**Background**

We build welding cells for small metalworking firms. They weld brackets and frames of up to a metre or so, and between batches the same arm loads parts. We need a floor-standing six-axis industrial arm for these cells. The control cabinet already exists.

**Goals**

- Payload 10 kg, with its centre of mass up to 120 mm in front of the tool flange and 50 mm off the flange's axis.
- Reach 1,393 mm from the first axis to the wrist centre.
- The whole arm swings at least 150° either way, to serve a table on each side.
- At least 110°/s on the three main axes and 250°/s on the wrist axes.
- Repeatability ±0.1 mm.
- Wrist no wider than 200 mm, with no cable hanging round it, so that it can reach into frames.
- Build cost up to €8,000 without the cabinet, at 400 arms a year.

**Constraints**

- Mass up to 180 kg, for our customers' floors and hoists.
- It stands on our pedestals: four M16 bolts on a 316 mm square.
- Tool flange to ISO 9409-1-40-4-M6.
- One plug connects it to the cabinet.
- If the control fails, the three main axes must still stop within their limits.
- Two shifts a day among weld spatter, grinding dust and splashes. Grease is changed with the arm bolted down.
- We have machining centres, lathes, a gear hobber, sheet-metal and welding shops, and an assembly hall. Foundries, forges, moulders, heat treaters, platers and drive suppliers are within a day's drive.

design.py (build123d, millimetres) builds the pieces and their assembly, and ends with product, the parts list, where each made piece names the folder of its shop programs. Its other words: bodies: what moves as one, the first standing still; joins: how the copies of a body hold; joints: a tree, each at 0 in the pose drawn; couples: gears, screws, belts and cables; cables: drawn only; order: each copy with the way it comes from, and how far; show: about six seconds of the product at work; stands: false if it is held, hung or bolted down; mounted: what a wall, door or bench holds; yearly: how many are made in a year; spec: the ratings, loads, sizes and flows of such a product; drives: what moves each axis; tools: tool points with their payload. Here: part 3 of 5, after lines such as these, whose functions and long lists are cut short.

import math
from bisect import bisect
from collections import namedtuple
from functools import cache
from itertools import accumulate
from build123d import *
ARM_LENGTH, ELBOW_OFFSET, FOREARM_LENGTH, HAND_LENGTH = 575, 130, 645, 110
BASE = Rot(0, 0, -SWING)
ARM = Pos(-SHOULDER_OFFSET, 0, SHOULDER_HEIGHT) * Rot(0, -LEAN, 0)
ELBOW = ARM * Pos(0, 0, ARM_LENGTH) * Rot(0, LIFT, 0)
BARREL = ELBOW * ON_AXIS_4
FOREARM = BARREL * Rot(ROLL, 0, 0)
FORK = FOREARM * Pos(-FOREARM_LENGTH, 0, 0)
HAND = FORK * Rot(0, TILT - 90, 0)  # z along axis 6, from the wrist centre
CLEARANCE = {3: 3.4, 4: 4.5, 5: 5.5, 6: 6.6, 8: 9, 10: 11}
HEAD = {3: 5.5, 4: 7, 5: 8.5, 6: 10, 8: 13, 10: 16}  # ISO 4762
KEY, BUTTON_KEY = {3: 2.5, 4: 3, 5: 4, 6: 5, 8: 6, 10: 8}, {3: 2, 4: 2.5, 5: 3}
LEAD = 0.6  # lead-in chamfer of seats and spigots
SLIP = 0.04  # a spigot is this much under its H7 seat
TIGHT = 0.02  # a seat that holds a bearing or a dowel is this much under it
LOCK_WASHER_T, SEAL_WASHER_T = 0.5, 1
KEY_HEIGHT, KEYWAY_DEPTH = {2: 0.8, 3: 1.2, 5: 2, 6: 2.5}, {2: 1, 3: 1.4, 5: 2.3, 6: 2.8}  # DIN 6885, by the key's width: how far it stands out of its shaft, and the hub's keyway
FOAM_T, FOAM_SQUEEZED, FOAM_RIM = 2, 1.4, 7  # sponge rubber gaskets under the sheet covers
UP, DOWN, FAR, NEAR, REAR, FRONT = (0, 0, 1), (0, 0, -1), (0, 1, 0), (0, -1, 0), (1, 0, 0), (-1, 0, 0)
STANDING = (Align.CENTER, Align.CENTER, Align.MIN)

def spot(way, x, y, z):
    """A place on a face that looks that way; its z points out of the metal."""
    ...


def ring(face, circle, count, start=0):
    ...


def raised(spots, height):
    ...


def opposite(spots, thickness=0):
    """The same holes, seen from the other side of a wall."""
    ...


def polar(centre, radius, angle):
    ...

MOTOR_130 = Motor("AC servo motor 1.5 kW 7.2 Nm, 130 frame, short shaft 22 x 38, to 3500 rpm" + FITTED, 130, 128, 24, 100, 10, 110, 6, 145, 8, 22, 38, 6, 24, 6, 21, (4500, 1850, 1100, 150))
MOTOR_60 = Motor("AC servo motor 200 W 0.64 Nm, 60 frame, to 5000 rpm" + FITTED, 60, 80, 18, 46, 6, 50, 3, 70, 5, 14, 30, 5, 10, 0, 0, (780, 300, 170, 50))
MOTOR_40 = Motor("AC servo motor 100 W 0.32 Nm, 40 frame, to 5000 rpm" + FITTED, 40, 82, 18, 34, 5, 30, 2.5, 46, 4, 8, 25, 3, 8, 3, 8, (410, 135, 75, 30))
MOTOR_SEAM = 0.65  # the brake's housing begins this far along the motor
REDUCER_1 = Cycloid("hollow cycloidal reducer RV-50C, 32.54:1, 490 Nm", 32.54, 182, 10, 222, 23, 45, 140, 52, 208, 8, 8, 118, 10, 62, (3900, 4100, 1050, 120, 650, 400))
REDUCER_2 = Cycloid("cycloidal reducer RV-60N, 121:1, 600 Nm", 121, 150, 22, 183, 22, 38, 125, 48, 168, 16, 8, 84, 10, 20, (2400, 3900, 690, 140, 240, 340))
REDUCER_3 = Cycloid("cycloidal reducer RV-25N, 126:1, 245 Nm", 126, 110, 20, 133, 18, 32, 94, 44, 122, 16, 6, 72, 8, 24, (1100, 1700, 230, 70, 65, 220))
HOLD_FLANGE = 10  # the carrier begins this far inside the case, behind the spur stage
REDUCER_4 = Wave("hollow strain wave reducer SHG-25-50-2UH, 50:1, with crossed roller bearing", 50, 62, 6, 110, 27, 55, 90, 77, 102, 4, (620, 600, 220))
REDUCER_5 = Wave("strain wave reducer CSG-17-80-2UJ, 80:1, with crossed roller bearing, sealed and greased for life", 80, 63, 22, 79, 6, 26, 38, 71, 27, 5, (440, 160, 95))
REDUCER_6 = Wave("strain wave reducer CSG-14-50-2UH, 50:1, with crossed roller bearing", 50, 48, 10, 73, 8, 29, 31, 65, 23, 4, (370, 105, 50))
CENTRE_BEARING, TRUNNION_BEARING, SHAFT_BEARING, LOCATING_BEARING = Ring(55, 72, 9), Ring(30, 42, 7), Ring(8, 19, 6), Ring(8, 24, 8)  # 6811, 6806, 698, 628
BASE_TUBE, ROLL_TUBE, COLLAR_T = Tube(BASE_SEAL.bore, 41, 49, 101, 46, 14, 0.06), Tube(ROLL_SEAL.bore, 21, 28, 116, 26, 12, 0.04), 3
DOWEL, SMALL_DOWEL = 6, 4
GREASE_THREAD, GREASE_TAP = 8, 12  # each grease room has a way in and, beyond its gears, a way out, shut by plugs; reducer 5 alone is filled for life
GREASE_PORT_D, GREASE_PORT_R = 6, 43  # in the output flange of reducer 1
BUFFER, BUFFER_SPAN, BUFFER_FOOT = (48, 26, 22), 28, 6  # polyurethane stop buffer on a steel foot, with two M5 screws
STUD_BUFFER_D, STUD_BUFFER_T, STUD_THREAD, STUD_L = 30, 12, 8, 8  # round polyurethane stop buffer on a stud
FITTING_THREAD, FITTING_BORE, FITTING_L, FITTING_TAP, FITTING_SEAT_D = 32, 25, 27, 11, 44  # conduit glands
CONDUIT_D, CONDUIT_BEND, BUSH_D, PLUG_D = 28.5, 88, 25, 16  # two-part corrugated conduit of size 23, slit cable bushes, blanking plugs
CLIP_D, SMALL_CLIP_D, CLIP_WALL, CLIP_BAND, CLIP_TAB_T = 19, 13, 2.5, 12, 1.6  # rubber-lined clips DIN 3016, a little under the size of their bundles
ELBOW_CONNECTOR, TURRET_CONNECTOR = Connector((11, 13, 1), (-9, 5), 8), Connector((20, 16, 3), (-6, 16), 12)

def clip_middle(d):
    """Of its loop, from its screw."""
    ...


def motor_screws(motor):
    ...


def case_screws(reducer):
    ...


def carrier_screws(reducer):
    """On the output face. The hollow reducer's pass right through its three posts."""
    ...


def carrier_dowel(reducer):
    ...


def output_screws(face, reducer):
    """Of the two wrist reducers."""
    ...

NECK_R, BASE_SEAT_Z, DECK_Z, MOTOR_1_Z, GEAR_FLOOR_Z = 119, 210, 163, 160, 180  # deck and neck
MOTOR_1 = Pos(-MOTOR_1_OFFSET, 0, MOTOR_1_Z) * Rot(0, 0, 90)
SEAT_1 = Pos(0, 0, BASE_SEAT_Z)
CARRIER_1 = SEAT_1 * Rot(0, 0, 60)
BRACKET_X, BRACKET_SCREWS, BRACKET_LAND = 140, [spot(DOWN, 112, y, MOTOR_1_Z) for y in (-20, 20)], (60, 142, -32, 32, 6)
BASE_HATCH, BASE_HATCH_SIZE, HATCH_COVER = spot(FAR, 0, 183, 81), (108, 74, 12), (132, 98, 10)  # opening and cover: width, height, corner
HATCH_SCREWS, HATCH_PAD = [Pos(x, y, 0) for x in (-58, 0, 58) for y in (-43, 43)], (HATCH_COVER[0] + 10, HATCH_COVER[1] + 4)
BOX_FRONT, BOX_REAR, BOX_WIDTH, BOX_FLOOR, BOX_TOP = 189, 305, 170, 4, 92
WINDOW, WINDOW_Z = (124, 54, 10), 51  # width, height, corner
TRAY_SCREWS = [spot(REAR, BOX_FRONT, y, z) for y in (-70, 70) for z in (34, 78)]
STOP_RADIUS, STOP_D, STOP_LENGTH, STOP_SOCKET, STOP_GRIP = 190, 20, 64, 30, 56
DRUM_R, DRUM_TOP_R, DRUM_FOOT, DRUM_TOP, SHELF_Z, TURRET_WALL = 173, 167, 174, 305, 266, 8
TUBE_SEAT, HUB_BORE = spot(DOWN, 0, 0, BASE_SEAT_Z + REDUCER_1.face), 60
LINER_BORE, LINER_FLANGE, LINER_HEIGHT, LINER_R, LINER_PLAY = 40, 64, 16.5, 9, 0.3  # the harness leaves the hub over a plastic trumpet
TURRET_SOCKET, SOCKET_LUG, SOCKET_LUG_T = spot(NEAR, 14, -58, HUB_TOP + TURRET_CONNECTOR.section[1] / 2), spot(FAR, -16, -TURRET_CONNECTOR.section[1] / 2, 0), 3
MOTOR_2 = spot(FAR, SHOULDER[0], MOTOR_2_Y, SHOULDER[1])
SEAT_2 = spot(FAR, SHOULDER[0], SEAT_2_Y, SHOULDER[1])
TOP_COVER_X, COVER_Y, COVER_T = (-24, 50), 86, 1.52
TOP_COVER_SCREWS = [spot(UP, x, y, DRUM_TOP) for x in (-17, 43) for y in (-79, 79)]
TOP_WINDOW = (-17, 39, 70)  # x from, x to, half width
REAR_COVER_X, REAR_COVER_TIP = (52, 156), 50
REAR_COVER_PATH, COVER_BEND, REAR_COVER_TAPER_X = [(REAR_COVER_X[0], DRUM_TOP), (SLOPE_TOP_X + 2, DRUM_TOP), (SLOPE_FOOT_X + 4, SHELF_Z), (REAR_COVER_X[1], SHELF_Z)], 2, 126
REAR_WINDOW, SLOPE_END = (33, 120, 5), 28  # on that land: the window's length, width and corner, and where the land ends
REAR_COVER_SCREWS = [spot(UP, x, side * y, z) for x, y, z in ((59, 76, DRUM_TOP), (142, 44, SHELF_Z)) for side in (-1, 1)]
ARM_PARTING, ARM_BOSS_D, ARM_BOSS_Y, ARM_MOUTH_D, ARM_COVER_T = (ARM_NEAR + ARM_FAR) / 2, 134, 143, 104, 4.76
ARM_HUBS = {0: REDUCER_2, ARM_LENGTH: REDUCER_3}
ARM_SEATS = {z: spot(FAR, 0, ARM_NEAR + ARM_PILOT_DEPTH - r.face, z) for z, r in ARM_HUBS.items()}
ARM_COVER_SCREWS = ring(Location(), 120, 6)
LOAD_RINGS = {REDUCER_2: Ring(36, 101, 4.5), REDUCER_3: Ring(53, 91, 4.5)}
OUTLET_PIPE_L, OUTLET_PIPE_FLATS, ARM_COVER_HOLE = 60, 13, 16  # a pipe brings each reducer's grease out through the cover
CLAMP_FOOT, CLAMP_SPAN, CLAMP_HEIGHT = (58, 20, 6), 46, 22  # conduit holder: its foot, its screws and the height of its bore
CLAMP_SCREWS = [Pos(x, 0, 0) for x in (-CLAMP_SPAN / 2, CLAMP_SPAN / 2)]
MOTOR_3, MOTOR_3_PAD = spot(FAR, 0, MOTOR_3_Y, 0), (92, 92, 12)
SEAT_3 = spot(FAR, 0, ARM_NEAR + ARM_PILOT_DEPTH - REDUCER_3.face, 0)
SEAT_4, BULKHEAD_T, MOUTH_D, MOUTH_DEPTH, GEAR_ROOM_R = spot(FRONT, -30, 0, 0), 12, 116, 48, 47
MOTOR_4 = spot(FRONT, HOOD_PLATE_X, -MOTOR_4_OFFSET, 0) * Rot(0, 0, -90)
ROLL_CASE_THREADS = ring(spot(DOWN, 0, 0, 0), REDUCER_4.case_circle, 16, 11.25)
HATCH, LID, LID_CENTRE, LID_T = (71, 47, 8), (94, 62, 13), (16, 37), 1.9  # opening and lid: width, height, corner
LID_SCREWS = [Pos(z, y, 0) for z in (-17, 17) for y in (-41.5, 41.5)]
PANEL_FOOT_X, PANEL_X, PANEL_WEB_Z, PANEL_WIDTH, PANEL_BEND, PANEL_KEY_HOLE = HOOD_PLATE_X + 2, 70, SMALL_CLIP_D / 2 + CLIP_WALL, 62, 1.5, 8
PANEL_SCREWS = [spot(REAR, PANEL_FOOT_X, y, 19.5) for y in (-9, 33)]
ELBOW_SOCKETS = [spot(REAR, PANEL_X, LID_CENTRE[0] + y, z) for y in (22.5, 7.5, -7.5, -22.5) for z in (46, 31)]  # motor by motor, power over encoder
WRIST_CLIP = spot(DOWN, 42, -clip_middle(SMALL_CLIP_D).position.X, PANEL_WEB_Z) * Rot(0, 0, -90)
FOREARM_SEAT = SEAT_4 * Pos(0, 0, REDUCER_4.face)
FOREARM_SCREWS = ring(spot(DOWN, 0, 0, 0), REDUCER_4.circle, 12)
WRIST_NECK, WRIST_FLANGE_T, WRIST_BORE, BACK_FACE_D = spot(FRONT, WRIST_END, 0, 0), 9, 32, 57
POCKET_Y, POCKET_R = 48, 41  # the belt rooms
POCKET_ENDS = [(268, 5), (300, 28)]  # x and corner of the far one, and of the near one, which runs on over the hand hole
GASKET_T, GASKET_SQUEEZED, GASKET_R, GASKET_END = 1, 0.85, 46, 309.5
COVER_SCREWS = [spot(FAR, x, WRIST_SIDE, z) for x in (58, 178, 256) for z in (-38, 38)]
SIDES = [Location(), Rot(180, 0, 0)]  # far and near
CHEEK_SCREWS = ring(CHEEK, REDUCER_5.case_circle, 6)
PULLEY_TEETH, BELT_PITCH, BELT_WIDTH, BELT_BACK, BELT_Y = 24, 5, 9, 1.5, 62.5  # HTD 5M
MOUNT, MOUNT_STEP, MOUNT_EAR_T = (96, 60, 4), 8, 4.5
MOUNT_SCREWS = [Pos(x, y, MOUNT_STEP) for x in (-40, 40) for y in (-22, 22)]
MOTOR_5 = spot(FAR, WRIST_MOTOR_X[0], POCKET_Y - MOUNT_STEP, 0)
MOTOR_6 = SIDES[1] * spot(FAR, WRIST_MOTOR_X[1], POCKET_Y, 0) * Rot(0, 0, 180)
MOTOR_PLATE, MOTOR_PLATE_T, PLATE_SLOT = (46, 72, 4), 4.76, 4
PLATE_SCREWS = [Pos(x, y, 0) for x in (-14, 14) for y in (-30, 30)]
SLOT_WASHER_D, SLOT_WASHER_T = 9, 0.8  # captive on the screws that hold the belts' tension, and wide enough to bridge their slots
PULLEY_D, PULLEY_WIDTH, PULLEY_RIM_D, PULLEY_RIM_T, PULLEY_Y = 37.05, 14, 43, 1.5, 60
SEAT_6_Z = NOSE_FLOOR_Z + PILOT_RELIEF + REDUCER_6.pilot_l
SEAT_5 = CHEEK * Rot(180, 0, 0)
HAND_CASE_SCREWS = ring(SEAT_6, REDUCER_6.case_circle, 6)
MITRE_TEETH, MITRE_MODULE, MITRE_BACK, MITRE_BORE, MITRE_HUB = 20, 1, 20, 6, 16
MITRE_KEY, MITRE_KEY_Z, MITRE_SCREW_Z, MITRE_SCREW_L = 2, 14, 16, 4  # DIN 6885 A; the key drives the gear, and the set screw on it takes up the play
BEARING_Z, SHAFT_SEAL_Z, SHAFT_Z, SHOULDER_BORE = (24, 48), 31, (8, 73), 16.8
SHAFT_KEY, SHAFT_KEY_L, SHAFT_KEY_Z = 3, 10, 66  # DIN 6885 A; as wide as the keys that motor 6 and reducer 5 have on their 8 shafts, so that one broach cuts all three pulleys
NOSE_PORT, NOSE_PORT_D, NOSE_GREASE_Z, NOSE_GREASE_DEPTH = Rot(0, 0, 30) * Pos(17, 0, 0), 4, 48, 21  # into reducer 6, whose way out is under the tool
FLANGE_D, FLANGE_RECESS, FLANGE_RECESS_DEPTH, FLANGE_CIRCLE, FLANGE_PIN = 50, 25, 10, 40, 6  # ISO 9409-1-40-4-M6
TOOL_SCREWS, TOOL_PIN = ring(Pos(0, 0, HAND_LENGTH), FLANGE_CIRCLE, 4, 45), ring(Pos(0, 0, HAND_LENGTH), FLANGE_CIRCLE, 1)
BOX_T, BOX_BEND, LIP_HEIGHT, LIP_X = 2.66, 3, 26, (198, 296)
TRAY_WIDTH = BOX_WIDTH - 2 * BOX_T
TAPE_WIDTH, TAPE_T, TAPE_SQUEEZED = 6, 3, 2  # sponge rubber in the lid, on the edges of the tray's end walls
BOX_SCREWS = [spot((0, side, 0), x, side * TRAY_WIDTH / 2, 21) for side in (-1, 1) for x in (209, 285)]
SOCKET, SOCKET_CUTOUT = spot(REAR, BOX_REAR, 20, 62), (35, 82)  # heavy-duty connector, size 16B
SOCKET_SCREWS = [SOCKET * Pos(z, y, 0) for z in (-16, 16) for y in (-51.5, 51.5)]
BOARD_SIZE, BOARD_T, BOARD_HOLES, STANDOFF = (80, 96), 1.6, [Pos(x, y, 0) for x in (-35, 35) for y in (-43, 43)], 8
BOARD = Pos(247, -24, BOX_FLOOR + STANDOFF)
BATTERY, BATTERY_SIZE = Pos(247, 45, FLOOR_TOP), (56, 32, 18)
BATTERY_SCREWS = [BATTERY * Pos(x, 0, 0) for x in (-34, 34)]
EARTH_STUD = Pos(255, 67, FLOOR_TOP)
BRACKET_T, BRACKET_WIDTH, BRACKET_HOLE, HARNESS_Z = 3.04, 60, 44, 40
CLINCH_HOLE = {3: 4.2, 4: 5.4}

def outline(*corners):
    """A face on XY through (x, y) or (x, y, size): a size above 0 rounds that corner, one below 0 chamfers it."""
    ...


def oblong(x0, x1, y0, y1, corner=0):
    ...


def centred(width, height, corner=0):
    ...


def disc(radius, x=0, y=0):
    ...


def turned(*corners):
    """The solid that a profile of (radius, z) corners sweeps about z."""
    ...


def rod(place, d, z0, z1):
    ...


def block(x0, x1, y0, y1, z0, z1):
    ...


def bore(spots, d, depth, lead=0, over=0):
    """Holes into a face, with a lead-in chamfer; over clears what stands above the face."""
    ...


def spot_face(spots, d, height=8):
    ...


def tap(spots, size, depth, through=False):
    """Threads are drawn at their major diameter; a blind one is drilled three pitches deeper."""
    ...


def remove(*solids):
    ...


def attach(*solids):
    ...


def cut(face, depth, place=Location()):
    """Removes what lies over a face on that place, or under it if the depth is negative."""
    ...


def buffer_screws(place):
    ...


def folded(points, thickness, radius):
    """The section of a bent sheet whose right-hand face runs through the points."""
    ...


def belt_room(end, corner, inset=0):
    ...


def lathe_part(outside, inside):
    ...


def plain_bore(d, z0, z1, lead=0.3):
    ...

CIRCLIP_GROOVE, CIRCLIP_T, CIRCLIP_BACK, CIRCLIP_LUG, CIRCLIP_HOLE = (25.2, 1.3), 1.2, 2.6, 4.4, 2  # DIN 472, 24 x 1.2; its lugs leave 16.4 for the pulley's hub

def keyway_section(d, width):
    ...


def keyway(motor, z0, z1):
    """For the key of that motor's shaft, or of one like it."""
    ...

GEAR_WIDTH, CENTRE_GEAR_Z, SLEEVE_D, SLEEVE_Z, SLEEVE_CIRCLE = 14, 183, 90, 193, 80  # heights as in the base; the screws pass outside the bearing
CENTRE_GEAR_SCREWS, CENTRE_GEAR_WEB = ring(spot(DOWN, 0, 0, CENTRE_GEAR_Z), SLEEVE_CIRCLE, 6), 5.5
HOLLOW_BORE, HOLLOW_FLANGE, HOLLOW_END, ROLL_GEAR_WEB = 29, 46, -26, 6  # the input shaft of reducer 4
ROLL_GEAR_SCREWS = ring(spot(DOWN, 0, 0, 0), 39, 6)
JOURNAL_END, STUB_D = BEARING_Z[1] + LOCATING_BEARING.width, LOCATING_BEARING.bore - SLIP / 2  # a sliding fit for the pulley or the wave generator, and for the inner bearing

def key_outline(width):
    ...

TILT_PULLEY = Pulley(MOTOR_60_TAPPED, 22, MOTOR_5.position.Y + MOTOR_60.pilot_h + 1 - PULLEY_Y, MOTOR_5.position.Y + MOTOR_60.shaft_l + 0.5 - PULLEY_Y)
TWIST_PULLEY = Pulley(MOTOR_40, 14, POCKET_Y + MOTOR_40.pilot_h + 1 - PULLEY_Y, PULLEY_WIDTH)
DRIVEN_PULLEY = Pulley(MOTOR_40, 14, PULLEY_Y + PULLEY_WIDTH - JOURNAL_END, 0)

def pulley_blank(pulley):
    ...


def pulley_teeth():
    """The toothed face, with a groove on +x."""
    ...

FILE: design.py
def make_keyed_pulley(pulley):
    outside, inside = pulley_blank(pulley)
    with BuildPart() as part:
        add(lathe_part(outside, inside))
        cut(disc(PULLEY_RIM_D) - pulley_teeth(), PULLEY_WIDTH, Pos(0, 0, PULLEY_RIM_T))
        keyway(pulley.motor, outside[0][1], outside[-1][1])
    return part.part


def make_pulley():
    return make_keyed_pulley(DRIVEN_PULLEY)


def make_tilt_pulley():
    return make_keyed_pulley(TILT_PULLEY)


def make_twist_pulley():
    return make_keyed_pulley(TWIST_PULLEY)


def make_motor_mount():
    """z = 0 on the flange of motor 5; the ears slide on the belt room's floor to tension the belt."""
    top, face = MOUNT_STEP + MOUNT_EAR_T, opposite([Location()])
    with BuildPart() as mount:
        extrude(centred(*MOUNT), top)
        remove(*(block(*sorted((side * MOTOR_60.frame / 2, side * MOUNT[0])), -MOUNT[1], MOUNT[1], 0, MOUNT_STEP) for side in (-1, 1)))
        bore(face, MOTOR_60.pilot, top, LEAD)
        tap(opposite(motor_screws(MOTOR_60)), MOTOR_60.screw, top, through=True)
        for seat in MOUNT_SCREWS:
            cut(mount_slot(), MOUNT_EAR_T, seat)
    return mount.part


def mount_slot():
    return centred(PLATE_SLOT + CLEARANCE[4], CLEARANCE[4], CLEARANCE[4] / 2)


def tube_profile(tube):
    seat = [(tube.d / 2, -tube.seat_l), (tube.seat / 2, 2 - tube.seat_l), (tube.seat / 2, 0)]
    return [(tube.d / 2, -tube.length, -LEAD), *seat, (tube.collar / 2, 0), (tube.collar / 2, COLLAR_T, -0.3)], plain_bore(tube.bore, -tube.length, COLLAR_T, LEAD)


def make_cable_tube(tube):
    with BuildPart() as part:
        add(lathe_part(*tube_profile(tube)))
    return part.part


def make_base_tube():
    return make_cable_tube(BASE_TUBE)


def make_roll_tube():
    return make_cable_tube(ROLL_TUBE)


# Its flange is caught between the turret and the reducer's carrier; z = 0 on that carrier
HUB_LINER = ([(LINER_FLANGE / 2, 0, -0.3), (LINER_FLANGE / 2, COLLAR_T, -0.3), ((HUB_BORE - LINER_PLAY) / 2, COLLAR_T), ((HUB_BORE - LINER_PLAY) / 2, LINER_HEIGHT, -LEAD)],
             [(BASE_TUBE.collar / 2 + 0.5, 0, -0.3), (BASE_TUBE.collar / 2 + 0.5, COLLAR_T + 0.1), (LINER_BORE / 2, COLLAR_T + 0.1, -LEAD), (LINER_BORE / 2, LINER_HEIGHT, LINER_R)])


def make_hub_liner():
    with BuildPart() as liner:
        add(lathe_part(*HUB_LINER))
    return liner.part


STOP_SLEEVE = ([((STOP_D - SLIP) / 2, 0, -LEAD), ((STOP_D - SLIP) / 2, STOP_LENGTH, -LEAD)], [(CLEARANCE[8] / 2, 0), (CLEARANCE[8] / 2, STOP_GRIP), (7, STOP_GRIP), (7, STOP_LENGTH)])


def make_stop_sleeve():
    with BuildPart() as sleeve:
        add(lathe_part(*STOP_SLEEVE))
    return sleeve.part


# ================================================================ sheet pieces
def plate(face, thickness, holes, d):
    with BuildPart() as part:
        extrude(face, thickness)
        bore([Pos(h.position.X, h.position.Y, thickness) for h in holes], d, thickness)
    return part.part


def make_top_cover():
    return plate(oblong(*TOP_COVER_X, -COVER_Y, COVER_Y, 4), COVER_T, TOP_COVER_SCREWS, CLEARANCE[4])


def make_rear_cover():
    half = [(REAR_COVER_X[0], COVER_Y, 4), (REAR_COVER_TAPER_X, COVER_Y), (REAR_COVER_X[1], REAR_COVER_TIP)]
    with BuildPart() as cover:
        extrude(Plane.XZ * folded(REAR_COVER_PATH, COVER_T, COVER_BEND), COVER_Y, both=True)
        extrude(Pos(0, 0, SHELF_Z - 5) * outline(*half, *[(p[0], -p[1], *p[2:]) for p in half[::-1]]), 60, mode=Mode.INTERSECT)
        bore(raised(REAR_COVER_SCREWS, COVER_T), CLEARANCE[4], COVER_T)
    return cover.part


def make_arm_cover():
    with BuildPart() as cover:
        add(plate(disc(ARM_BOSS_D / 2), ARM_COVER_T, ARM_COVER_SCREWS, CLEARANCE[4]))
        bore([Pos(0, 0, ARM_COVER_T)], ARM_COVER_HOLE, ARM_COVER_T)
    return cover.part


def make_load_ring(reducer):
    inside, outside, thickness = LOAD_RINGS[reducer]
    return plate(disc(outside / 2) - disc(inside / 2), thickness, carrier_screws(reducer), CLEARANCE[reducer.screw])


def make_shoulder_load_ring():
    return make_load_ring(REDUCER_2)


def make_elbow_load_ring():
    return make_load_ring(REDUCER_3)


def make_elbow_lid():
    return plate(centred(LID[1], LID[0], LID[2]), LID_T, LID_SCREWS, CLEARANCE[4])


def make_hatch_cover():
    return plate(centred(*HATCH_COVER), LID_T, HATCH_SCREWS, CLEARANCE[4])


GASKET_CORNERS = [(x, side * GASKET_R, GASKET_R) for x, side in ((-GASKET_R, -1), (GASKET_END, -1), (GASKET_END, 1), (-GASKET_R, 1))]
GASKET_HOLES = [Pos(s.position.X, s.position.Z, 0) for s in COVER_SCREWS]


def make_wrist_gasket():
    return plate(outline(*GASKET_CORNERS) - belt_room(*POCKET_ENDS[1]), GASKET_T, GASKET_HOLES, CLEARANCE[4])


def corners(x0, x1, half, radius):
    return [(x0, -half, radius), (x1, -half, radius), (x1, half, radius), (x0, half, radius)]


Gasket = namedtuple("Gasket", "outline window holes")
TOP_GASKET = Gasket(corners(*TOP_COVER_X, COVER_Y, 4), corners(*TOP_WINDOW, 5), TOP_COVER_SCREWS)
REAR_GASKET = Gasket(*(corners(-REAR_WINDOW[0] / 2 - rim, REAR_WINDOW[0] / 2 + rim, REAR_WINDOW[1] / 2 + rim, REAR_WINDOW[2]) for rim in (FOAM_RIM, 0)), [])
LID_GASKET = Gasket(*(corners(-height / 2, height / 2, width / 2, corner) for width, height, corner in (LID, HATCH)), LID_SCREWS)
HATCH_GASKET = Gasket(*(corners(-width / 2, width / 2, height / 2, corner) for width, height, corner in (HATCH_COVER, BASE_HATCH_SIZE)), HATCH_SCREWS)


def make_foam_gasket(gasket):
    return plate(outline(*gasket.outline) - outline(*gasket.window), FOAM_T, gasket.holes, CLEARANCE[4])


def make_top_gasket():
    return make_foam_gasket(TOP_GASKET)


def make_rear_gasket():
    return make_foam_gasket(REAR_GASKET)


def make_lid_gasket():
    return make_foam_gasket(LID_GASKET)


def make_hatch_gasket():
    return make_foam_gasket(HATCH_GASKET)


def make_motor_plate():
    with BuildPart() as part:
        with BuildSketch():
            RectangleRounded(*MOTOR_PLATE)
            Circle(MOTOR_40.pilot / 2 + 0.1, mode=Mode.SUBTRACT)
            with Locations(*PLATE_SCREWS):
                SlotCenterToCenter(PLATE_SLOT, CLEARANCE[4], mode=Mode.SUBTRACT)
        extrude(amount=MOTOR_PLATE_T)
        tap(raised(motor_screws(MOTOR_40), MOTOR_PLATE_T), 4, MOTOR_PLATE_T, through=True)
    return part.part


# The tray's four bend reliefs are filled with seam sealer, which is not drawn
TRAY_TOP, TRAY_EAR_Z, TRAY_CORNER, TRAY_FLAT = BOX_TOP - BOX_T - TAPE_SQUEEZED, 12, 1, TRAY_WIDTH / 2 - BOX_T - BOX_BEND
TRAY_WALLS, TRAY_WALL_Y = [(BOX_FRONT, TRAY_TOP), (BOX_FRONT, BOX_FLOOR), (BOX_REAR, BOX_FLOOR), (BOX_REAR, TRAY_TOP)], TRAY_WIDTH / 2 - TAPE_SQUEEZED
TRAY_LIPS = [(-TRAY_WIDTH / 2, BOX_FLOOR + LIP_HEIGHT), (-TRAY_WIDTH / 2, BOX_FLOOR), (TRAY_WIDTH / 2, BOX_FLOOR), (TRAY_WIDTH / 2, BOX_FLOOR + LIP_HEIGHT)]
STANDOFFS = [BOARD * h * Pos(0, 0, -STANDOFF) for h in BOARD_HOLES]


def make_connector_tray():
    with BuildPart() as tray:
        extrude(Plane.XZ * folded(TRAY_WALLS, BOX_T, BOX_BEND), TRAY_FLAT, both=True)
        wall = oblong(-TRAY_WALL_Y, TRAY_WALL_Y, TRAY_EAR_Z, TRAY_TOP, TRAY_CORNER)
        for x in (BOX_FRONT, BOX_REAR - BOX_T):
            extrude(Plane.YZ.offset(x) * wall, BOX_T)
        extrude(Plane.YZ.offset(LIP_X[0]) * folded(TRAY_LIPS, BOX_T, BOX_BEND), LIP_X[1] - LIP_X[0])
        cut(centred(WINDOW[1], WINDOW[0], WINDOW[2]), BOX_T, spot(REAR, BOX_FRONT, 0, WINDOW_Z))
        cut(centred(*SOCKET_CUTOUT, 2), -BOX_T, SOCKET)
        bore(raised(TRAY_SCREWS, BOX_T), CLEARANCE[5], BOX_T)
        bore(SOCKET_SCREWS + BOX_SCREWS, CLINCH_HOLE[4], BOX_T)
        bore([EARTH_STUD], 4, BOX_T)
        bore(raised(STANDOFFS, BOX_T) + BATTERY_SCREWS, CLINCH_HOLE[3], BOX_T)
    return tray.part


BOX_LID_PATH = [(BOX_WIDTH / 2, BOX_FLOOR), (BOX_WIDTH / 2, BOX_TOP), (-BOX_WIDTH / 2, BOX_TOP), (-BOX_WIDTH / 2, BOX_FLOOR)]


def make_box_lid():
    with BuildPart() as lid:
        extrude(Plane.YZ.offset(BOX_FRONT + 0.5) * folded(BOX_LID_PATH, BOX_T, BOX_BEND), BOX_REAR - BOX_FRONT - 0.5)
        bore(raised(BOX_SCREWS, BOX_T), CLEARANCE[4] + 0.5, BOX_T)
    return lid.part


def make_box_tape():
    half, top = TRAY_WIDTH / 2, BOX_TOP - BOX_T
    with BuildPart() as tape:
        extrude(Plane.YZ * outline((-half, BOX_FLOOR), (half, BOX_FLOOR), (half, top, BOX_BEND), (-half, top, BOX_BEND)), TAPE_WIDTH)
        remove(block(0, TAPE_WIDTH, TAPE_T - half, half - TAPE_T, 0, top - TAPE_T))
    return tape.part


BRACKET_PATH, BRACKET_BEND = [(BRACKET_X, HARNESS_Z - 32), (BRACKET_X, MOTOR_1_Z), (BRACKET_X - 38, MOTOR_1_Z)], 3
HARNESS_GRIP = spot(REAR, BRACKET_X, 0, HARNESS_Z)


def make_harness_bracket():
    with BuildPart() as bracket:
        extrude(Plane.XZ * folded(BRACKET_PATH, BRACKET_T, BRACKET_BEND), BRACKET_WIDTH / 2, both=True)
        bore([HARNESS_GRIP], BRACKET_HOLE, BRACKET_T)
        bore(raised(BRACKET_SCREWS, BRACKET_T), CLEARANCE[5], BRACKET_T)
    return bracket.part


PANEL_PATH = [(PANEL_FOOT_X, 25), (PANEL_FOOT_X, PANEL_WEB_Z), (PANEL_X, PANEL_WEB_Z), (PANEL_X, 54)]
PANEL_CUTOUT = [size + 0.2 for size in ELBOW_CONNECTOR.section[:2]]


def make_socket_bracket():
    with BuildPart() as bracket:
        extrude(Plane.XZ.offset(-LID_CENTRE[0]) * folded(PANEL_PATH, COVER_T, PANEL_BEND), PANEL_WIDTH / 2, both=True)
        for seat in ELBOW_SOCKETS:
            cut(centred(*PANEL_CUTOUT, 0.5), -COVER_T, seat)
        bore(raised(PANEL_SCREWS, PANEL_X - PANEL_FOOT_X), PANEL_KEY_HOLE, COVER_T)
        bore(raised(PANEL_SCREWS, COVER_T), CLEARANCE[4], COVER_T)
        bore([WRIST_CLIP], CLEARANCE[5], COVER_T)
    return bracket.part


def make_encoder_board():
    return plate(centred(*BOARD_SIZE), BOARD_T, BOARD_HOLES, 3.2)


# ================================================================ bought drives
def plug_at(motor, k):
    """The middle of the power plug (0) or the encoder plug (1)."""
    return Vector((motor.frame + motor.plug) / 2, 0, -motor.length * (0.4, 0.84)[k])


def motor_rooms(motor):
    """Diameter and z span of rotor, brake and encoder."""
    return ((0.52 * motor.frame, -0.62 * motor.length, -motor.flange - 5), (0.72 * motor.frame, -0.94 * motor.length, -0.68 * motor.length),
            (motor.cap_d - 4, -motor.length - motor.cap + 2, -motor.length))


def make_motor_stator(motor):
    reach = motor.circle / 2 * math.sqrt(0.5) - HEAD[motor.screw] / 2 - 1  # the corners are relieved for the screws
    with BuildPart() as stator:
        with BuildSketch():
            Rectangle(motor.frame, motor.frame)
            Circle(motor.circle / 2 + motor.screw + 1, mode=Mode.INTERSECT)
        extrude(amount=-motor.length)
        for turn in range(0, 360, 90):
            cut(oblong(reach, reach + 50, reach, reach + 50, HEAD[motor.screw] / 2 + 1), -motor.length, Rot(0, 0, turn) * Pos(0, 0, -motor.flange))
        add(turned((0, 0), ((motor.pilot - SLIP) / 2, 0), ((motor.pilot - SLIP) / 2, motor.pilot_h, -0.3), (0, motor.pilot_h)))
        cut(centred(motor.frame + 2, motor.frame + 2) - centred(motor.frame - 1.6, motor.frame - 1.6), -1.2, Pos(0, 0, -MOTOR_SEAM * motor.length))
        cap = disc(motor.cap_d / 2) if motor in (MOTOR_130, MOTOR_40) else centred(motor.cap_d, motor.cap_d, motor.cap_d / 4)  # over the encoder
        extrude(Pos(0, 0, -motor.length) * cap, motor.cap, dir=DOWN)
        fillet(stator.edges().group_by(Axis.Z)[0], motor.cap / 5)
        if motor not in (MOTOR_130, MOTOR_40):  # the heads of the cap's screws
            add([s * turned((0, 0), (2.5, 0), (2.5, 1.5, 1), (0, 1.5)) for s in ring(spot(DOWN, 0, 0, -motor.length - motor.cap), 0.88 * motor.cap_d, 4, 45)])
        for k in (0, 1):
            extrude(spot(FAR, *plug_at(motor, k)) * Pos(-1, 0) * centred(motor.plug + 2, motor.plug * 1.3, motor.plug / 5), motor.plug * 0.6, both=True)
        bore(motor_screws(motor), CLEARANCE[motor.screw], motor.flange)
        remove(*(rod(Location(), *room) for room in motor_rooms(motor)), rod(Location(), motor.shaft + 3.06, -motor.length, 10))
    return stator.part


def shaft_key(r, width, z0, z1):
    return block(r - 1.5, r + KEY_HEIGHT[width], -width / 2 + 0.01, width / 2 - 0.01, z0, z1)


def make_motor_rotor(motor):
    d, z0, z1 = motor_rooms(motor)[0]
    with BuildPart() as rotor:
        r, collar, shoulder, tail = (motor.shaft - SLIP / 2) / 2, motor.shaft / 2 + 1.5, motor.pilot_h + 1, -motor.length - 4
        add(turned((0, tail), (collar, tail), (collar, z0 + 0.1), (d / 2 - 0.5, z0 + 0.1), (d / 2 - 0.5, z1 - 0.1), (collar, z1 - 0.1), (collar, shoulder),
                   (r, shoulder), (r, motor.shaft_l, -0.5), (0, motor.shaft_l)))
        add(shaft_key(r, motor.key, shoulder + 3, motor.shaft_l - 2))
        if motor.end_screw:
            bore([Pos(0, 0, motor.shaft_l)], motor.end_screw, motor.end_tap)
    return rotor.part

def make_motor_brake(motor):
    d, z0, z1 = motor_rooms(motor)[1]
    with BuildPart() as brake:  # magnet body and friction pack
        add(turned((motor.shaft / 2 + 2, z0), (d / 2, z0), (d / 2, z1 - 6), (d / 2 - 2, z1 - 6), (d / 2 - 2, z1 - 1), (motor.shaft / 2 + 2, z1 - 1)))
    return brake.part


def make_motor_encoder(motor):
    d, z0, z1 = motor_rooms(motor)[2]
    with BuildPart() as encoder:
        add(turned((motor.shaft / 2 + 2, z1), (d / 2 - 2, z1), (d / 2 - 2, z1 - 9), (d / 2 - 5, z1 - 9), (d / 2 - 5, z0 + 4), (0, z0 + 4), (0, z1 - 5), (motor.shaft / 2 + 2, z1 - 5)))
    return encoder.part


def cycloid_layers(reducer):
    """Where the spur stage, the hold flange, the discs and the output flange begin; and the case's bore."""
    z = -reducer.pilot_l
    return z + 1, z + HOLD_FLANGE, z + HOLD_FLANGE + 10, z + HOLD_FLANGE + 28, reducer.pilot / 2 - 5


def crank_radius(reducer):
    return reducer.circle / 2 - 5


def posts(reducer, room=0):
    """The three posts that join the carrier's flanges through the discs."""
    inner, outer, half = reducer.circle / 2 - 8 - room, reducer.circle / 2 + 8 + room, 28 + 2 * room
    sector = Face(Wire([Edge.make_three_point_arc(*(polar((0, 0), r, a) for a in (-half, 0, half))) for r in (inner, outer)]
                       + [Edge.make_line(polar((0, 0), inner, a), polar((0, 0), outer, a)) for a in (-half, half)]))
    return [Rot(0, 0, a) * sector for a in (0, 120, 240)]


def cranks(reducer):
    return ring(Location(), 2 * crank_radius(reducer), 3, 60)


O_RING_CORD, O_RING_Z = 2.5, -4


def make_cycloid_case(reducer):
    r, inside = (reducer.pilot - SLIP) / 2, cycloid_layers(reducer)[-1]
    groove = [(r, O_RING_Z - 1.7), (reducer.pilot / 2 - 2, O_RING_Z - 1.7), (reducer.pilot / 2 - 2, O_RING_Z + 1.7), (r, O_RING_Z + 1.7)]
    with BuildPart() as case:
        add(turned((inside, -reducer.pilot_l), (r, -reducer.pilot_l, -LEAD), *groove, (r, 0), (reducer.flange / 2, 0), (reducer.flange / 2, reducer.flange_t, -LEAD),
                   (r, reducer.flange_t), (r, reducer.nose, -LEAD), (inside, reducer.nose)))
        bore(raised(case_screws(reducer), reducer.flange_t), reducer.case_screw if reducer is REDUCER_1 else CLEARANCE[reducer.case_screw], reducer.flange_t)
    return case.part


def make_cycloid_carrier(reducer):
    _, hold, discs, output, _ = cycloid_layers(reducer)
    hollow, r = reducer is REDUCER_1, (reducer.carrier - SLIP) / 2
    centre = (BASE_TUBE.seat - BASE_TUBE.grip) / 2 if hollow else reducer.sun / 2 + 1
    with BuildPart() as carrier:
        add(turned((reducer.sun / 2 + 1, hold), (r, hold), (r, discs), (reducer.sun / 2 + 1, discs)))
        for post in posts(reducer):
            extrude(Pos(0, 0, discs) * post, output - discs, dir=UP)
        add(turned((centre, output), (r, output), (r, reducer.face, -LEAD), (centre, reducer.face, -0.3)))
        bore(raised(cranks(reducer), output + 6), 10, output + 6 - hold)
        bore(carrier_dowel(reducer), DOWEL - TIGHT, 7)
        if hollow:
            bore(carrier_screws(reducer), CLEARANCE[reducer.screw], reducer.face - hold)
            remove(rod(Pos(0, 0, output), CENTRE_BEARING.outside, 0, CENTRE_BEARING.width), rod(Pos(0, 0, output), CENTRE_BEARING.outside - 5, 0, CENTRE_BEARING.width + 1))
            bore(ring(Pos(0, 0, reducer.face), 2 * GREASE_PORT_R, 1, 60), GREASE_PORT_D, reducer.face - output)
        else:
            bore(carrier_screws(reducer), reducer.screw, 17)
    return carrier.part


def make_cycloid_disc(reducer):
    with BuildPart() as lobed:  # the two discs lie off centre to opposite sides
        with BuildSketch():
            Circle(cycloid_layers(reducer)[-1] - 1.5)
            Circle(reducer.sun / 2 + 3, mode=Mode.SUBTRACT)
            add(posts(reducer, 1.5), mode=Mode.SUBTRACT)
            with Locations(*cranks(reducer)):
                Circle(6.1, mode=Mode.SUBTRACT)
        extrude(amount=8)
    return lobed.part


def make_cycloid_crank(reducer):
    spur, hold, _, output, _ = cycloid_layers(reducer)
    wheel = crank_radius(reducer) - reducer.sun / 2 - 0.5
    with BuildPart() as crank:
        add(turned((0, spur), (wheel, spur), (wheel, hold - 2), (5, hold - 2), (5, output + 6), (0, output + 6)))
    return crank.part


def make_main_bearing(reducer):
    with BuildPart() as bearing:  # angular contact
        add(turned((reducer.carrier / 2 + 0.01, 0), (cycloid_layers(reducer)[-1], 0), (cycloid_layers(reducer)[-1], 10), (reducer.carrier / 2 + 0.01, 10)))
    return bearing.part


PILOT_BEARING_Z = cycloid_layers(REDUCER_1)[3]  # in the carrier's output flange; it and the one in the base hold the centre gear and its sleeve at both ends


def make_pilot_bearing():
    return make_sleeve(CENTRE_BEARING.bore + 0.02, CENTRE_BEARING.outside, CENTRE_BEARING.width)


def make_input_sleeve():
    foot, sun, journal, shoulder = SLEEVE_Z - BASE_SEAT_Z, REDUCER_1.sun / 2, CENTRE_BEARING.bore / 2, PILOT_BEARING_Z - 0.2
    with BuildPart() as sleeve:
        add(turned((25, foot), ((SLEEVE_D - SLIP) / 2, foot, -0.3), ((SLEEVE_D - SLIP) / 2, foot + 7.5), (sun, foot + 7.5), (sun, 9), (journal + 2, 9), (journal + 2, shoulder),
                   (journal, shoulder), (journal, shoulder + CENTRE_BEARING.width, -LEAD), (25, shoulder + CENTRE_BEARING.width)))
        bore(ring(spot(DOWN, 0, 0, foot), SLEEVE_CIRCLE, len(CENTRE_GEAR_SCREWS)), 4, 7.5)
    return sleeve.part


def input_end(reducer, motor_at, seat_at):
    """How far from the motor's flange the input gear ends."""
    return seat_at.position.Y - motor_at.position.Y - reducer.pilot_l + HOLD_FLANGE + 4


def make_input_gear(reducer, motor, seal, end):
    foot, r = motor.pilot_h + 1.5, seal.bore / 2
    with BuildPart() as gear:
        add(turned((motor.shaft / 2, foot), (r, foot, -0.5), (r, motor.shaft_l + 8, -2), (reducer.sun / 2, motor.shaft_l + 8), (reducer.sun / 2, end, -0.5),
                   (CLEARANCE[motor.end_screw] / 2, end), (CLEARANCE[motor.end_screw] / 2, motor.shaft_l), (motor.shaft / 2, motor.shaft_l)))
        keyway(motor, 0, motor.shaft_l)
    return gear.part


ROLL_OUTPUT_SCREWS = ring(spot(DOWN, 0, 0, REDUCER_4.face - REDUCER_4.flange_t), REDUCER_4.circle, len(FOREARM_SCREWS))


def make_roll_reducer_case():
    r, w = (REDUCER_4.pilot - SLIP) / 2, REDUCER_4
    with BuildPart() as case:
        add(turned((19.03, -w.pilot_l), (r, -w.pilot_l, -0.3), (r, -4.3), (r - 1.5, -4.3), (r - 1.5, -1.5), (r, -1.5), (r, 0), (44, 0), (44, 45), (32, 45), (32, 2), (19.03, 2)))
        bore(ROLL_CASE_THREADS, 4, 10)
    return case.part


def make_roll_reducer_output():
    w, hole = REDUCER_4, (ROLL_TUBE.seat - ROLL_TUBE.grip) / 2
    with BuildPart() as output:  # outer ring of the crossed roller bearing, end plate and flexspline
        add(turned((44.03, w.face - w.flange_t), (w.flange / 2, w.face - w.flange_t, -LEAD), (w.flange / 2, w.face), ((w.boss - SLIP) / 2, w.face), ((w.boss - SLIP) / 2, w.face + 4, -LEAD),
                   (hole, w.face + 4, -0.3), (hole, 47), (30.5, 47), (30.5, 4), (31.5, 4), (31.5, 45.1), (44.03, 45.1)))
        bore(ROLL_OUTPUT_SCREWS, CLEARANCE[4], w.flange_t)
    return output.part


def make_roll_wave_generator():
    r = (HOLLOW_FLANGE - SLIP) / 2
    with BuildPart() as generator:
        add(turned((HOLLOW_BORE / 2, HOLLOW_END), (r, HOLLOW_END, -0.3), (r, HOLLOW_END + 7), (19, HOLLOW_END + 7), (19, 4), (30, 4), (30, 14), (19, 14), (19, 46), (HOLLOW_BORE / 2, 46)))
        bore(raised(ROLL_GEAR_SCREWS, -HOLLOW_END), 3, 7)
    return generator.part


def make_tilt_reducer_case():
    w, r = REDUCER_5, (REDUCER_5.pilot - SLIP) / 2
    with BuildPart() as case:
        add(turned((5.53, -7), (8, -7), (8, -11), (22, -11, -1), (22, -w.flange_t), (w.flange / 2, -w.flange_t, -0.3), (w.flange / 2, 0), (r, 0), (r, w.pilot_l, -LEAD), (24, w.pilot_l), (24, -4), (5.53, -4)))
        bore(ring(Location(), w.case_circle, len(CHEEK_SCREWS)), CLEARANCE[4], w.flange_t)
    return case.part


def make_hand_reducer_case():
    w, r = REDUCER_6, (REDUCER_6.pilot - SLIP) / 2
    with BuildPart() as case:
        add(turned((SHOULDER_BORE / 2, -w.pilot_l), (r, -w.pilot_l, -LEAD), (r, 0), (w.flange / 2, 0), (w.flange / 2, w.flange_t, -LEAD), (28, w.flange_t),
                   (28, w.face - 3, -1), (20, w.face - 3), (20, -7), (SHOULDER_BORE / 2, -7)))
        bore(ring(Pos(0, 0, w.flange_t), w.case_circle, len(HAND_CASE_SCREWS)), CLEARANCE[4], w.flange_t)
        remove(rod(NOSE_PORT, NOSE_PORT_D, -w.pilot_l, 0))
    return case.part


def wave_output_screws(reducer):
    return output_screws(Pos(0, 0, reducer.face), reducer)


def make_wave_output(reducer, room_r):
    boss, z = (reducer.boss - SLIP) / 2, reducer.face
    with BuildPart() as output:  # inner ring of the crossed roller bearing and flexspline cup
        add(turned((0, z - 12), (room_r - 2.5, z - 12), (room_r - 2.5, -3), (room_r - 1.5, -3), (room_r - 1.5, z - 12), (room_r - 0.03, z - 12), (room_r - 0.03, z - 4), (boss, z - 4), (boss, z, -0.3), (0, z)))
        bore(wave_output_screws(reducer), reducer.screw, 9)
        if reducer is REDUCER_6:  # the way to the wave generator's screw, and the grease's way out
            bore([Pos(0, 0, z)], GREASE_THREAD, GREASE_TAP)
    return output.part


TILT_INPUT_END = spot(DOWN, 0, 0, POCKET_Y - SHAFT_Z[1])  # its stub is like that of a bevel shaft


def make_tilt_wave_generator():
    r, end, shoulder, key = STUB_D / 2, TILT_INPUT_END.position.Z, POCKET_Y - JOURNAL_END, POCKET_Y - SHAFT_KEY_Z
    with BuildPart() as generator:
        add(turned((0, end), (r, end, -0.3), (r, shoulder), (5.5, shoulder), (5.5, -3), (21, -3), (21, 5), (0, 5)))
        add(shaft_key(r, SHAFT_KEY, key - SHAFT_KEY_L / 2, key + SHAFT_KEY_L / 2))
        bore([TILT_INPUT_END], MOTOR_40.end_screw, MOTOR_40.end_tap)
    return generator.part


GENERATOR_WEB = 2  # lies on the end of the bevel shaft, under a screw


def make_hand_wave_generator():
    r, end = CLEARANCE[3] / 2, SHAFT_Z[1] - SEAT_6_Z
    with BuildPart() as generator:
        add(turned((r, -7), (7, -7), (7, -3), (17, -3), (17, 4), (7, 4), (7, end + GENERATOR_WEB), (r, end + GENERATOR_WEB)))
        remove(rod(Location(), SHAFT_BEARING.bore, -7, end))
        keyway(MOTOR_40, -7, end)
    return generator.part


def make_mitre_gear():
    """Straight teeth; z from the cone's apex."""
    pitch_r, slant = MITRE_MODULE * MITRE_TEETH / 2, math.sqrt(0.5)
    on_heel = lambda up, across: Vector(pitch_r + up * slant, across, pitch_r - up * slant)  # on the back cone
    flank = [(-1.6, 0.93), (-0.5, 0.86), (0, 0.73), (0.5, 0.54), (0.95, 0.31)]
    heel = [on_heel(up * MITRE_MODULE, side * half * MITRE_MODULE) for side in (1, -1) for up, half in flank[::side]]
    toe, root = 0.72, on_heel(-1.3 * MITRE_MODULE, 0)
    tooth = Solid.make_loft([Wire.make_polygon(heel), Wire.make_polygon([p * toe for p in heel])], ruled=True)
    with BuildPart() as gear:
        add(turned((MITRE_BORE / 2, root.Z * toe), (root.X * toe - 0.1, root.Z * toe), (root.X + 0.1, root.Z + 0.1), (MITRE_HUB / 2, root.Z + 1.3), (MITRE_HUB / 2, MITRE_BACK, -0.3), (MITRE_BORE / 2, MITRE_BACK)))
        add([Rot(0, 0, 360 * k / MITRE_TEETH) * tooth for k in range(MITRE_TEETH)])
        cut(keyway_section(MITRE_BORE, MITRE_KEY), MITRE_BACK)
        bore([spot(REAR, MITRE_HUB / 2, 0, MITRE_SCREW_Z)], 3, MITRE_HUB / 2 - 1)
    return gear.part


def make_belt(span):
    with BuildPart() as belt:
        with BuildSketch(Pos(span / 2, 0, 0)):
            SlotCenterToCenter(span, PULLEY_D + 2 * BELT_BACK)
            SlotCenterToCenter(span, PULLEY_D, mode=Mode.SUBTRACT)
        extrude(amount=BELT_WIDTH)
    return belt.part


# ================================================================ standard parts
def revolved(*corners):
    with BuildPart() as part:
        add(turned(*corners))
    return part.part


def socket(top, flats, depth):
    cut(Face(Wire.make_polygon([polar((0, 0), flats / math.sqrt(3), a) for a in range(0, 360, 60)])), -depth, Pos(0, 0, top))


@cache
def make_cap_screw(size, length):
    with BuildPart() as screw:
        add(turned((0, -length), (size / 2, -length, -0.1 * size), (size / 2, 0), (HEAD[size] / 2, 0), (HEAD[size] / 2, size, -0.1 * size), (0, size)))
        socket(size, KEY[size], 0.55 * size)
    return screw.part


@cache
def make_washer_screw(size, length):
    with BuildPart() as screw:
        attach(make_cap_screw(size, length), rod(Location(), SLOT_WASHER_D, -SLOT_WASHER_T, 0))
    return screw.part


@cache
def make_button_screw(size, length):
    with BuildPart() as screw:
        add(turned((0, -length), (size / 2, -length, -0.1 * size), (size / 2, 0), (0.95 * size, 0), (0.95 * size, 0.1 * size), (0.75 * size, 0.36 * size), (0.4 * size, 0.55 * size), (0, 0.55 * size)))
        socket(0.55 * size, BUTTON_KEY[size], 0.33 * size)
    return screw.part


@cache
def make_set_screw(size, length):
    with BuildPart() as screw:
        add(turned((0, -length), (size / 2, -length, -0.12 * size), (size / 2, 0), (0, 0)))
        socket(0, size / 2, 0.5 * size)
    return screw.part


def make_dowel(d, length):
    return revolved((0, 0), (d / 2, 0, -d / 10), (d / 2, length, -d / 10), (0, length))


def make_stud(size, length):
    return revolved((0, 0), (size / 2, 0), (size / 2, length, -0.12 * size), (0, length))


def make_nut(size, flats, height):
    with BuildPart() as nut:
        with BuildSketch():
            RegularPolygon(flats / 2, 6, major_radius=False)
            Circle(size / 2, mode=Mode.SUBTRACT)
        extrude(amount=height)
    return nut.part


def make_sleeve(bore_d, outside, width):
    return revolved((bore_d / 2, 0), (outside / 2, 0), (outside / 2, width), (bore_d / 2, width))


def make_lock_washer():
    return make_sleeve(4.3, 8, LOCK_WASHER_T)  # DIN 6798 A, M4


def make_seal_washer(size):
    return make_sleeve(size + 0.2, size + 4, SEAL_WASHER_T)


def make_inner_ring(bearing):
    return make_sleeve(bearing.bore, bearing.bore + 0.3 * (bearing.outside - bearing.bore), bearing.width)


def make_outer_ring(bearing):
    """With the balls and shields."""
    inner, outer, rim = (bearing.bore + 0.3 * (bearing.outside - bearing.bore)) / 2 + 0.02, bearing.outside / 2, (bearing.outside - bearing.bore) / 7
    return revolved((inner, 0.3), (outer - rim, 0.3), (outer - rim, 0), (outer, 0), (outer, bearing.width), (outer - rim, bearing.width), (outer - rim, bearing.width - 0.3), (inner, bearing.width - 0.3))


def make_lip_seal(seal):
    a, b, w = seal.bore / 2, (seal.outside + 0.3) / 2, seal.width  # DIN 3760 makes the rubber rim oversize
    return revolved((a + 1, 0), (b, 0, -0.3), (b, w), (b - 1.2, w), (b - 1.2, 1.5), (a + 2.2, 1.5), (a + 2.2, w - 1.5), (a + 0.6, w - 1.5), (a - 0.2, w - 2.5), (a + 1, 2))


def make_o_ring(bore_d, cord):
    with BuildPart() as o_ring:
        Torus((bore_d + cord) / 2, cord / 2)
    return o_ring.part


def make_circlip():
    r, opening, taper = CIRCLIP_GROOVE[0] / 2, 25, 0.6
    with BuildPart() as clip:
        with BuildSketch():
            Circle(r)
            with Locations((taper, 0)):
                Circle(r - CIRCLIP_BACK + taper, mode=Mode.SUBTRACT)
            add(outline((0, 0), *(polar((0, 0), 2 * r, a) for a in (-opening, opening))), mode=Mode.SUBTRACT)
            with Locations(*(polar((0, 0), r - CIRCLIP_LUG / 2 - 0.1, a) for a in (-opening, opening))):
                Circle(CIRCLIP_LUG / 2 - 0.1)
                Circle(CIRCLIP_HOLE / 2, mode=Mode.SUBTRACT)
        extrude(amount=CIRCLIP_T)
    return clip.part


def make_buffer():
    with BuildPart() as buffer:
        Box(*BUFFER, align=STANDING)
        fillet(buffer.edges().filter_by(Axis.Z) + buffer.edges().group_by(Axis.Z)[-1], 5)
        bore(raised(buffer_screws(Location()), BUFFER[2]), 9.5, BUFFER[2] - BUFFER_FOOT)
        bore(raised(buffer_screws(Location()), BUFFER[2]), CLEARANCE[5], BUFFER[2])
    return buffer.part


def make_stud_buffer():
    r = STUD_THREAD / 2
    return revolved((0, -STUD_L), (r, -STUD_L, -0.8), (r, 0), (STUD_BUFFER_D / 2, 0), (STUD_BUFFER_D / 2, STUD_BUFFER_T, 2), (0, STUD_BUFFER_T))


def make_shaft_key(width):
    with BuildPart() as key:
        extrude(key_outline(width), width)
    return key.part


def make_outlet_pipe():
    with BuildPart() as pipe:
        with BuildSketch():
            RegularPolygon(OUTLET_PIPE_FLATS / 2, 6, major_radius=False)
        extrude(amount=OUTLET_PIPE_L)
        add(turned((0, -10), (GREASE_THREAD / 2, -10, -0.8), (GREASE_THREAD / 2, 0), (0, 0)))
        bore([Pos(0, 0, OUTLET_PIPE_L)], GREASE_THREAD, GREASE_TAP)
        bore([Pos(0, 0, OUTLET_PIPE_L)], 4.5, OUTLET_PIPE_L + 10)
    return pipe.part


def make_conduit_holder():
    (length, width, thickness), r = CLAMP_FOOT, CONDUIT_D / 2 + 3
    with BuildPart() as holder:
        extrude(centred(length, width, 4), thickness)
        extrude(Plane.XZ * (outline((-r, 0), (r, 0), (r, CLAMP_HEIGHT + r, r), (-r, CLAMP_HEIGHT + r, r)) - disc(CONDUIT_D / 2, 0, CLAMP_HEIGHT)), width / 2, both=True)
        bore(raised(CLAMP_SCREWS, thickness), CLEARANCE[5], thickness)
    return holder.part


def make_lifting_eye():
    with BuildPart() as eye:  # DIN 580, M12
        add(turned((0, -20.5), (6, -20.5, -1), (6, 0), (15, 0), (15, 3), (8, 10), (0, 10)))
        with Locations(spot(REAR, 0, 0, 26.5)):
            Torus(21, 5.5)
    return eye.part


def make_conduit_gland():
    with BuildPart() as fitting:
        with BuildSketch():
            RegularPolygon(18, 6, major_radius=False)
        extrude(amount=6)
        add(turned((0, 2 - FITTING_TAP), (FITTING_THREAD / 2, 2 - FITTING_TAP), (FITTING_THREAD / 2, 8), (18, 8), (18, FITTING_L, 3), (0, FITTING_L)))  # thread and cap nut
        bore([Pos(0, 0, FITTING_L)], FITTING_BORE, FITTING_L + FITTING_TAP)
    return fitting.part


def make_bush(d, bore_d, length, sheet=0):
    """Tight in its hole; in a sheet it has a barb too."""
    r = d / 2 + 0.2
    barb = [(r - 0.5, -length), (r + 0.7, -sheet - 0.1), (r, -sheet - 0.1)] if sheet else [(r, -length, -0.5)]
    return revolved((bore_d / 2, -length), *barb, (r, 0), (d / 2 + 2, 0), (d / 2 + 2, 2, 1), (bore_d / 2, 2, 0.5))


def make_clip(d):
    x, _, z = clip_middle(d).position
    with BuildPart() as clip:
        extrude(outline((x, -CLIP_BAND / 2), (6, -CLIP_BAND / 2, 5), (6, CLIP_BAND / 2, 5), (x, CLIP_BAND / 2)), CLIP_TAB_T)
        extrude(Plane.XZ * (disc(z - 0.1, x, z) - disc(d / 2, x, z)), CLIP_BAND / 2 + 1, both=True)
        bore([Pos(0, 0, CLIP_TAB_T)], CLEARANCE[5], CLIP_TAB_T)
    return clip.part


def plug_section(connector):
    high, wide, corner = connector.section
    return oblong(1 - high / 2, high / 2 - 2.5, 1 - wide / 2, wide / 2 - 1, corner)


def socket_shell(connector):
    z0, z1 = connector.socket_z
    extrude(Pos(0, 0, z0) * centred(*connector.section), z1 - z0)
    cut(plug_section(connector), -connector.plug_l, Pos(0, 0, z1))


def make_elbow_socket():
    r = ELBOW_CONNECTOR.section[0] / 2
    with BuildPart() as housing:
        socket_shell(ELBOW_CONNECTOR)
        for turn in (0, 180):  # a stop before the panel and a barb behind it
            add(Rot(0, 0, turn) * block(r, r + 1, -4, 4, -COVER_T - 1.5, -COVER_T))
            extrude(Rot(0, 0, turn) * (Plane.XZ * outline((r, 0), (r + 0.5, 0), (r, 3))), 2, both=True)
    return housing.part


def make_turret_socket():
    with BuildPart() as housing:
        extrude(SOCKET_LUG * oblong(-6, 10, -6, 6, 2), SOCKET_LUG_T)
        socket_shell(TURRET_CONNECTOR)
        bore(raised([SOCKET_LUG], SOCKET_LUG_T), CLEARANCE[5], SOCKET_LUG_T)
    return housing.part


def make_break_plug(connector):
    mouth, r = connector.socket_z[1], connector.section[0] / 2
    with BuildPart() as plug:
        extrude(Pos(0, 0, mouth) * plug_section(connector), connector.plug_l, both=True)
        add(block(r - 3, r - 0.5, -2, 2, mouth, mouth + 6))  # the latch's thumb piece
    return plug.part


def make_blanking_plug(d, length):
    return revolved((d / 2 - 1.5, -length), (d / 2 + 0.2, -length, -0.6), (d / 2 + 0.2, 0), (d / 2 + 2.5, 0), (d / 2 + 2.5, 1.5, 1), (d / 4 + 0.6, 1.5), (d / 4, 0.9), (0, 0.9), (0, 0), (d / 2 - 1.5, 0))


def make_grease_nipple():
    with BuildPart() as nipple:  # DIN 71412 A
        add(turned((0, -6), (4, -6, -0.5), (4, 0), (2.4, 5), (2.4, 9), (3.3, 11), (2, 14), (0, 14)))
        with BuildSketch():
            RegularPolygon(5, 6, major_radius=False)
        extrude(amount=5)
    return nipple.part


def make_clinch_nut(size):
    body_r, height = {3: (3.15, 1.5), 4: (3.95, 2)}[size]
    return revolved((size / 2, -0.9), (CLINCH_HOLE[size] / 2, -0.9), (CLINCH_HOLE[size] / 2, 0), (body_r, 0), (body_r, height), (size / 2, height))


SOCKET_HEIGHT, INSERT_DEPTH = 29, 22


def make_socket_housing():
    with BuildPart() as housing:
        extrude(centred(43, 113, 4), 4)
        extrude(centred(43, 93, 5), SOCKET_HEIGHT)
        extrude(centred(SOCKET_CUTOUT[0] - 1, SOCKET_CUTOUT[1] - 4, 2), -INSERT_DEPTH)  # the contact inserts
        attach(*(block(-25, 25, y - 3, y + 3, 18, SOCKET_HEIGHT) for y in (-44, 44)))  # locking levers
        bore([SOCKET.inverse() * s * Pos(0, 0, 4) for s in SOCKET_SCREWS], CLEARANCE[4], 4)
    return housing.part


def make_plug_hood():
    with BuildPart() as hood:
        extrude(Pos(0, 0, SOCKET_HEIGHT) * centred(43, 93, 5), 76)
        fillet(hood.edges().group_by(Axis.Z)[-1], 4)
        add(rod(Location(), 34, SOCKET_HEIGHT + 70, SOCKET_HEIGHT + 86))
    return hood.part


def make_battery():
    with BuildPart() as battery:
        extrude(centred(*BATTERY_SIZE[:2], 4), BATTERY_SIZE[2])
        extrude(centred(BATTERY_SIZE[0] + 22, 12, 3), 2)
        bore([BATTERY.inverse() * s * Pos(0, 0, 2) for s in BATTERY_SCREWS], CLEARANCE[3], 2)
    return battery.part


# ================================================================ test gear on the flange; z from the wrist centre
ADAPTER_TOP, ADAPTER_GRIP, STEM_THREAD, LOAD_CENTRE, PROBE_Z = 134, 12, 16, (20, 0, 232), 300


def make_load_adapter():
    with BuildPart() as adapter:
        r = (FLANGE_RECESS - SLIP) / 2
        add(turned((0, HAND_LENGTH - 4), (r, HAND_LENGTH - 4, -LEAD), (r, HAND_LENGTH), (37, HAND_LENGTH, -1), (37, ADAPTER_TOP, -2), (0, ADAPTER_TOP)))
        bore([Pos(0, 0, ADAPTER_TOP)], STEM_THREAD, 20)
        spot_face(raised(TOOL_SCREWS, ADAPTER_GRIP), 11, 14)
        bore(raised(TOOL_SCREWS, ADAPTER_GRIP), CLEARANCE[6], ADAPTER_GRIP)
    return adapter.part


def make_test_load():
    with BuildPart() as load:
        r = STEM_THREAD / 2
        add(turned((0, ADAPTER_TOP - 16), (r, ADAPTER_TOP - 16, -1), (r, ADAPTER_TOP), (18, ADAPTER_TOP), (18, PROBE_Z - 6), (42, PROBE_Z - 6), (42, PROBE_Z), (0, PROBE_Z)))
        half = [(0, 82), (8, 82), (8, 66), (53, 66, -2), (53, 42, -2), (41, 42)]
        add(spot(FAR, *LOAD_CENTRE) * turned(*half, *[(p[0], -p[1], *p[2:]) for p in half[::-1]]))
    return load.part


def make_tracker_probe():
    with BuildPart() as probe:
        extrude(Plane.XZ * Pos(0, PROBE_Z) * outline((-138, 0, 8), (58, 0, 8), (32, 71, 10), (-112, 86, 10), (-153, 34, 10)), 42, both=True)
        chamfer(probe.edges().group_by(Axis.Y)[0] + probe.edges().group_by(Axis.Y)[-1], 3)
        add(Pos(-130, -14, PROBE_Z + 30) * Rot(0, -107, 0) * turned((0, 0), (22, 0), (22, 70, 6), (9, 80), (9, 110, 2), (0, 110)))  # its plug
    return probe.part


# ================================================================ where the parts sit
INPUT_END = {REDUCER_2: input_end(REDUCER_2, MOTOR_2, SEAT_2), REDUCER_3: input_end(REDUCER_3, MOTOR_3, SEAT_3)}
MAIN_MOTORS, ELBOW_MOTOR, ROLL_MOTOR, TILT_MOTOR, TWIST_MOTOR = [BASE * MOTOR_1, MOTOR_2], ELBOW * MOTOR_3, BARREL * MOTOR_4, FORK * MOTOR_5, FORK * MOTOR_6
CASES = {REDUCER_1: BASE * SEAT_1, REDUCER_2: SEAT_2, REDUCER_3: ELBOW * SEAT_3}
CARRIERS = {REDUCER_1: CARRIER_1, **{reducer: ARM * ARM_SEATS[z] for z, reducer in ARM_HUBS.items()}}
ROLL_INPUT = BARREL * SEAT_4 * Rot(0, 0, -90)  # a tooth of its gear looks at the pinion
ROLL_GEAR_SEAT = ROLL_INPUT * Pos(0, 0, HOLLOW_END + 2 - GEAR_WIDTH)
FOREARM_FOOT, NECK = FOREARM * FOREARM_SEAT, FORK * WRIST_NECK
OUTWARD = spot(NEAR, 0, 0, 0)  # along axis 5, through the trunnion
BEVEL_SHAFTS = [HAND * OUTWARD * Rot(0, 0, 180 / MITRE_TEETH), HAND * Rot(0, 0, -90)]
TILT_PULLEY_SEAT, TWIST_PULLEY_SEAT = TILT_MOTOR * Pos(0, 0, PULLEY_Y - MOTOR_5.position.Y), TWIST_MOTOR * Pos(0, 0, PULLEY_Y - POCKET_Y)
PULLEYS = [FORK * SEAT_5 * Pos(0, 0, POCKET_Y - PULLEY_Y - PULLEY_WIDTH), *opposite(raised(BEVEL_SHAFTS[:1], PULLEY_Y + PULLEY_WIDTH))]  # the two rims of a pair lie on opposite sides of the belt
WASHER_SEATS = {3: opposite(PULLEYS) + raised([TWIST_PULLEY_SEAT], TWIST_PULLEY.seat_z), 5: raised([TILT_PULLEY_SEAT], TILT_PULLEY.seat_z)}
BELTS = [FORK * side * spot(FAR, 0, BELT_Y, 0) for side in SIDES]
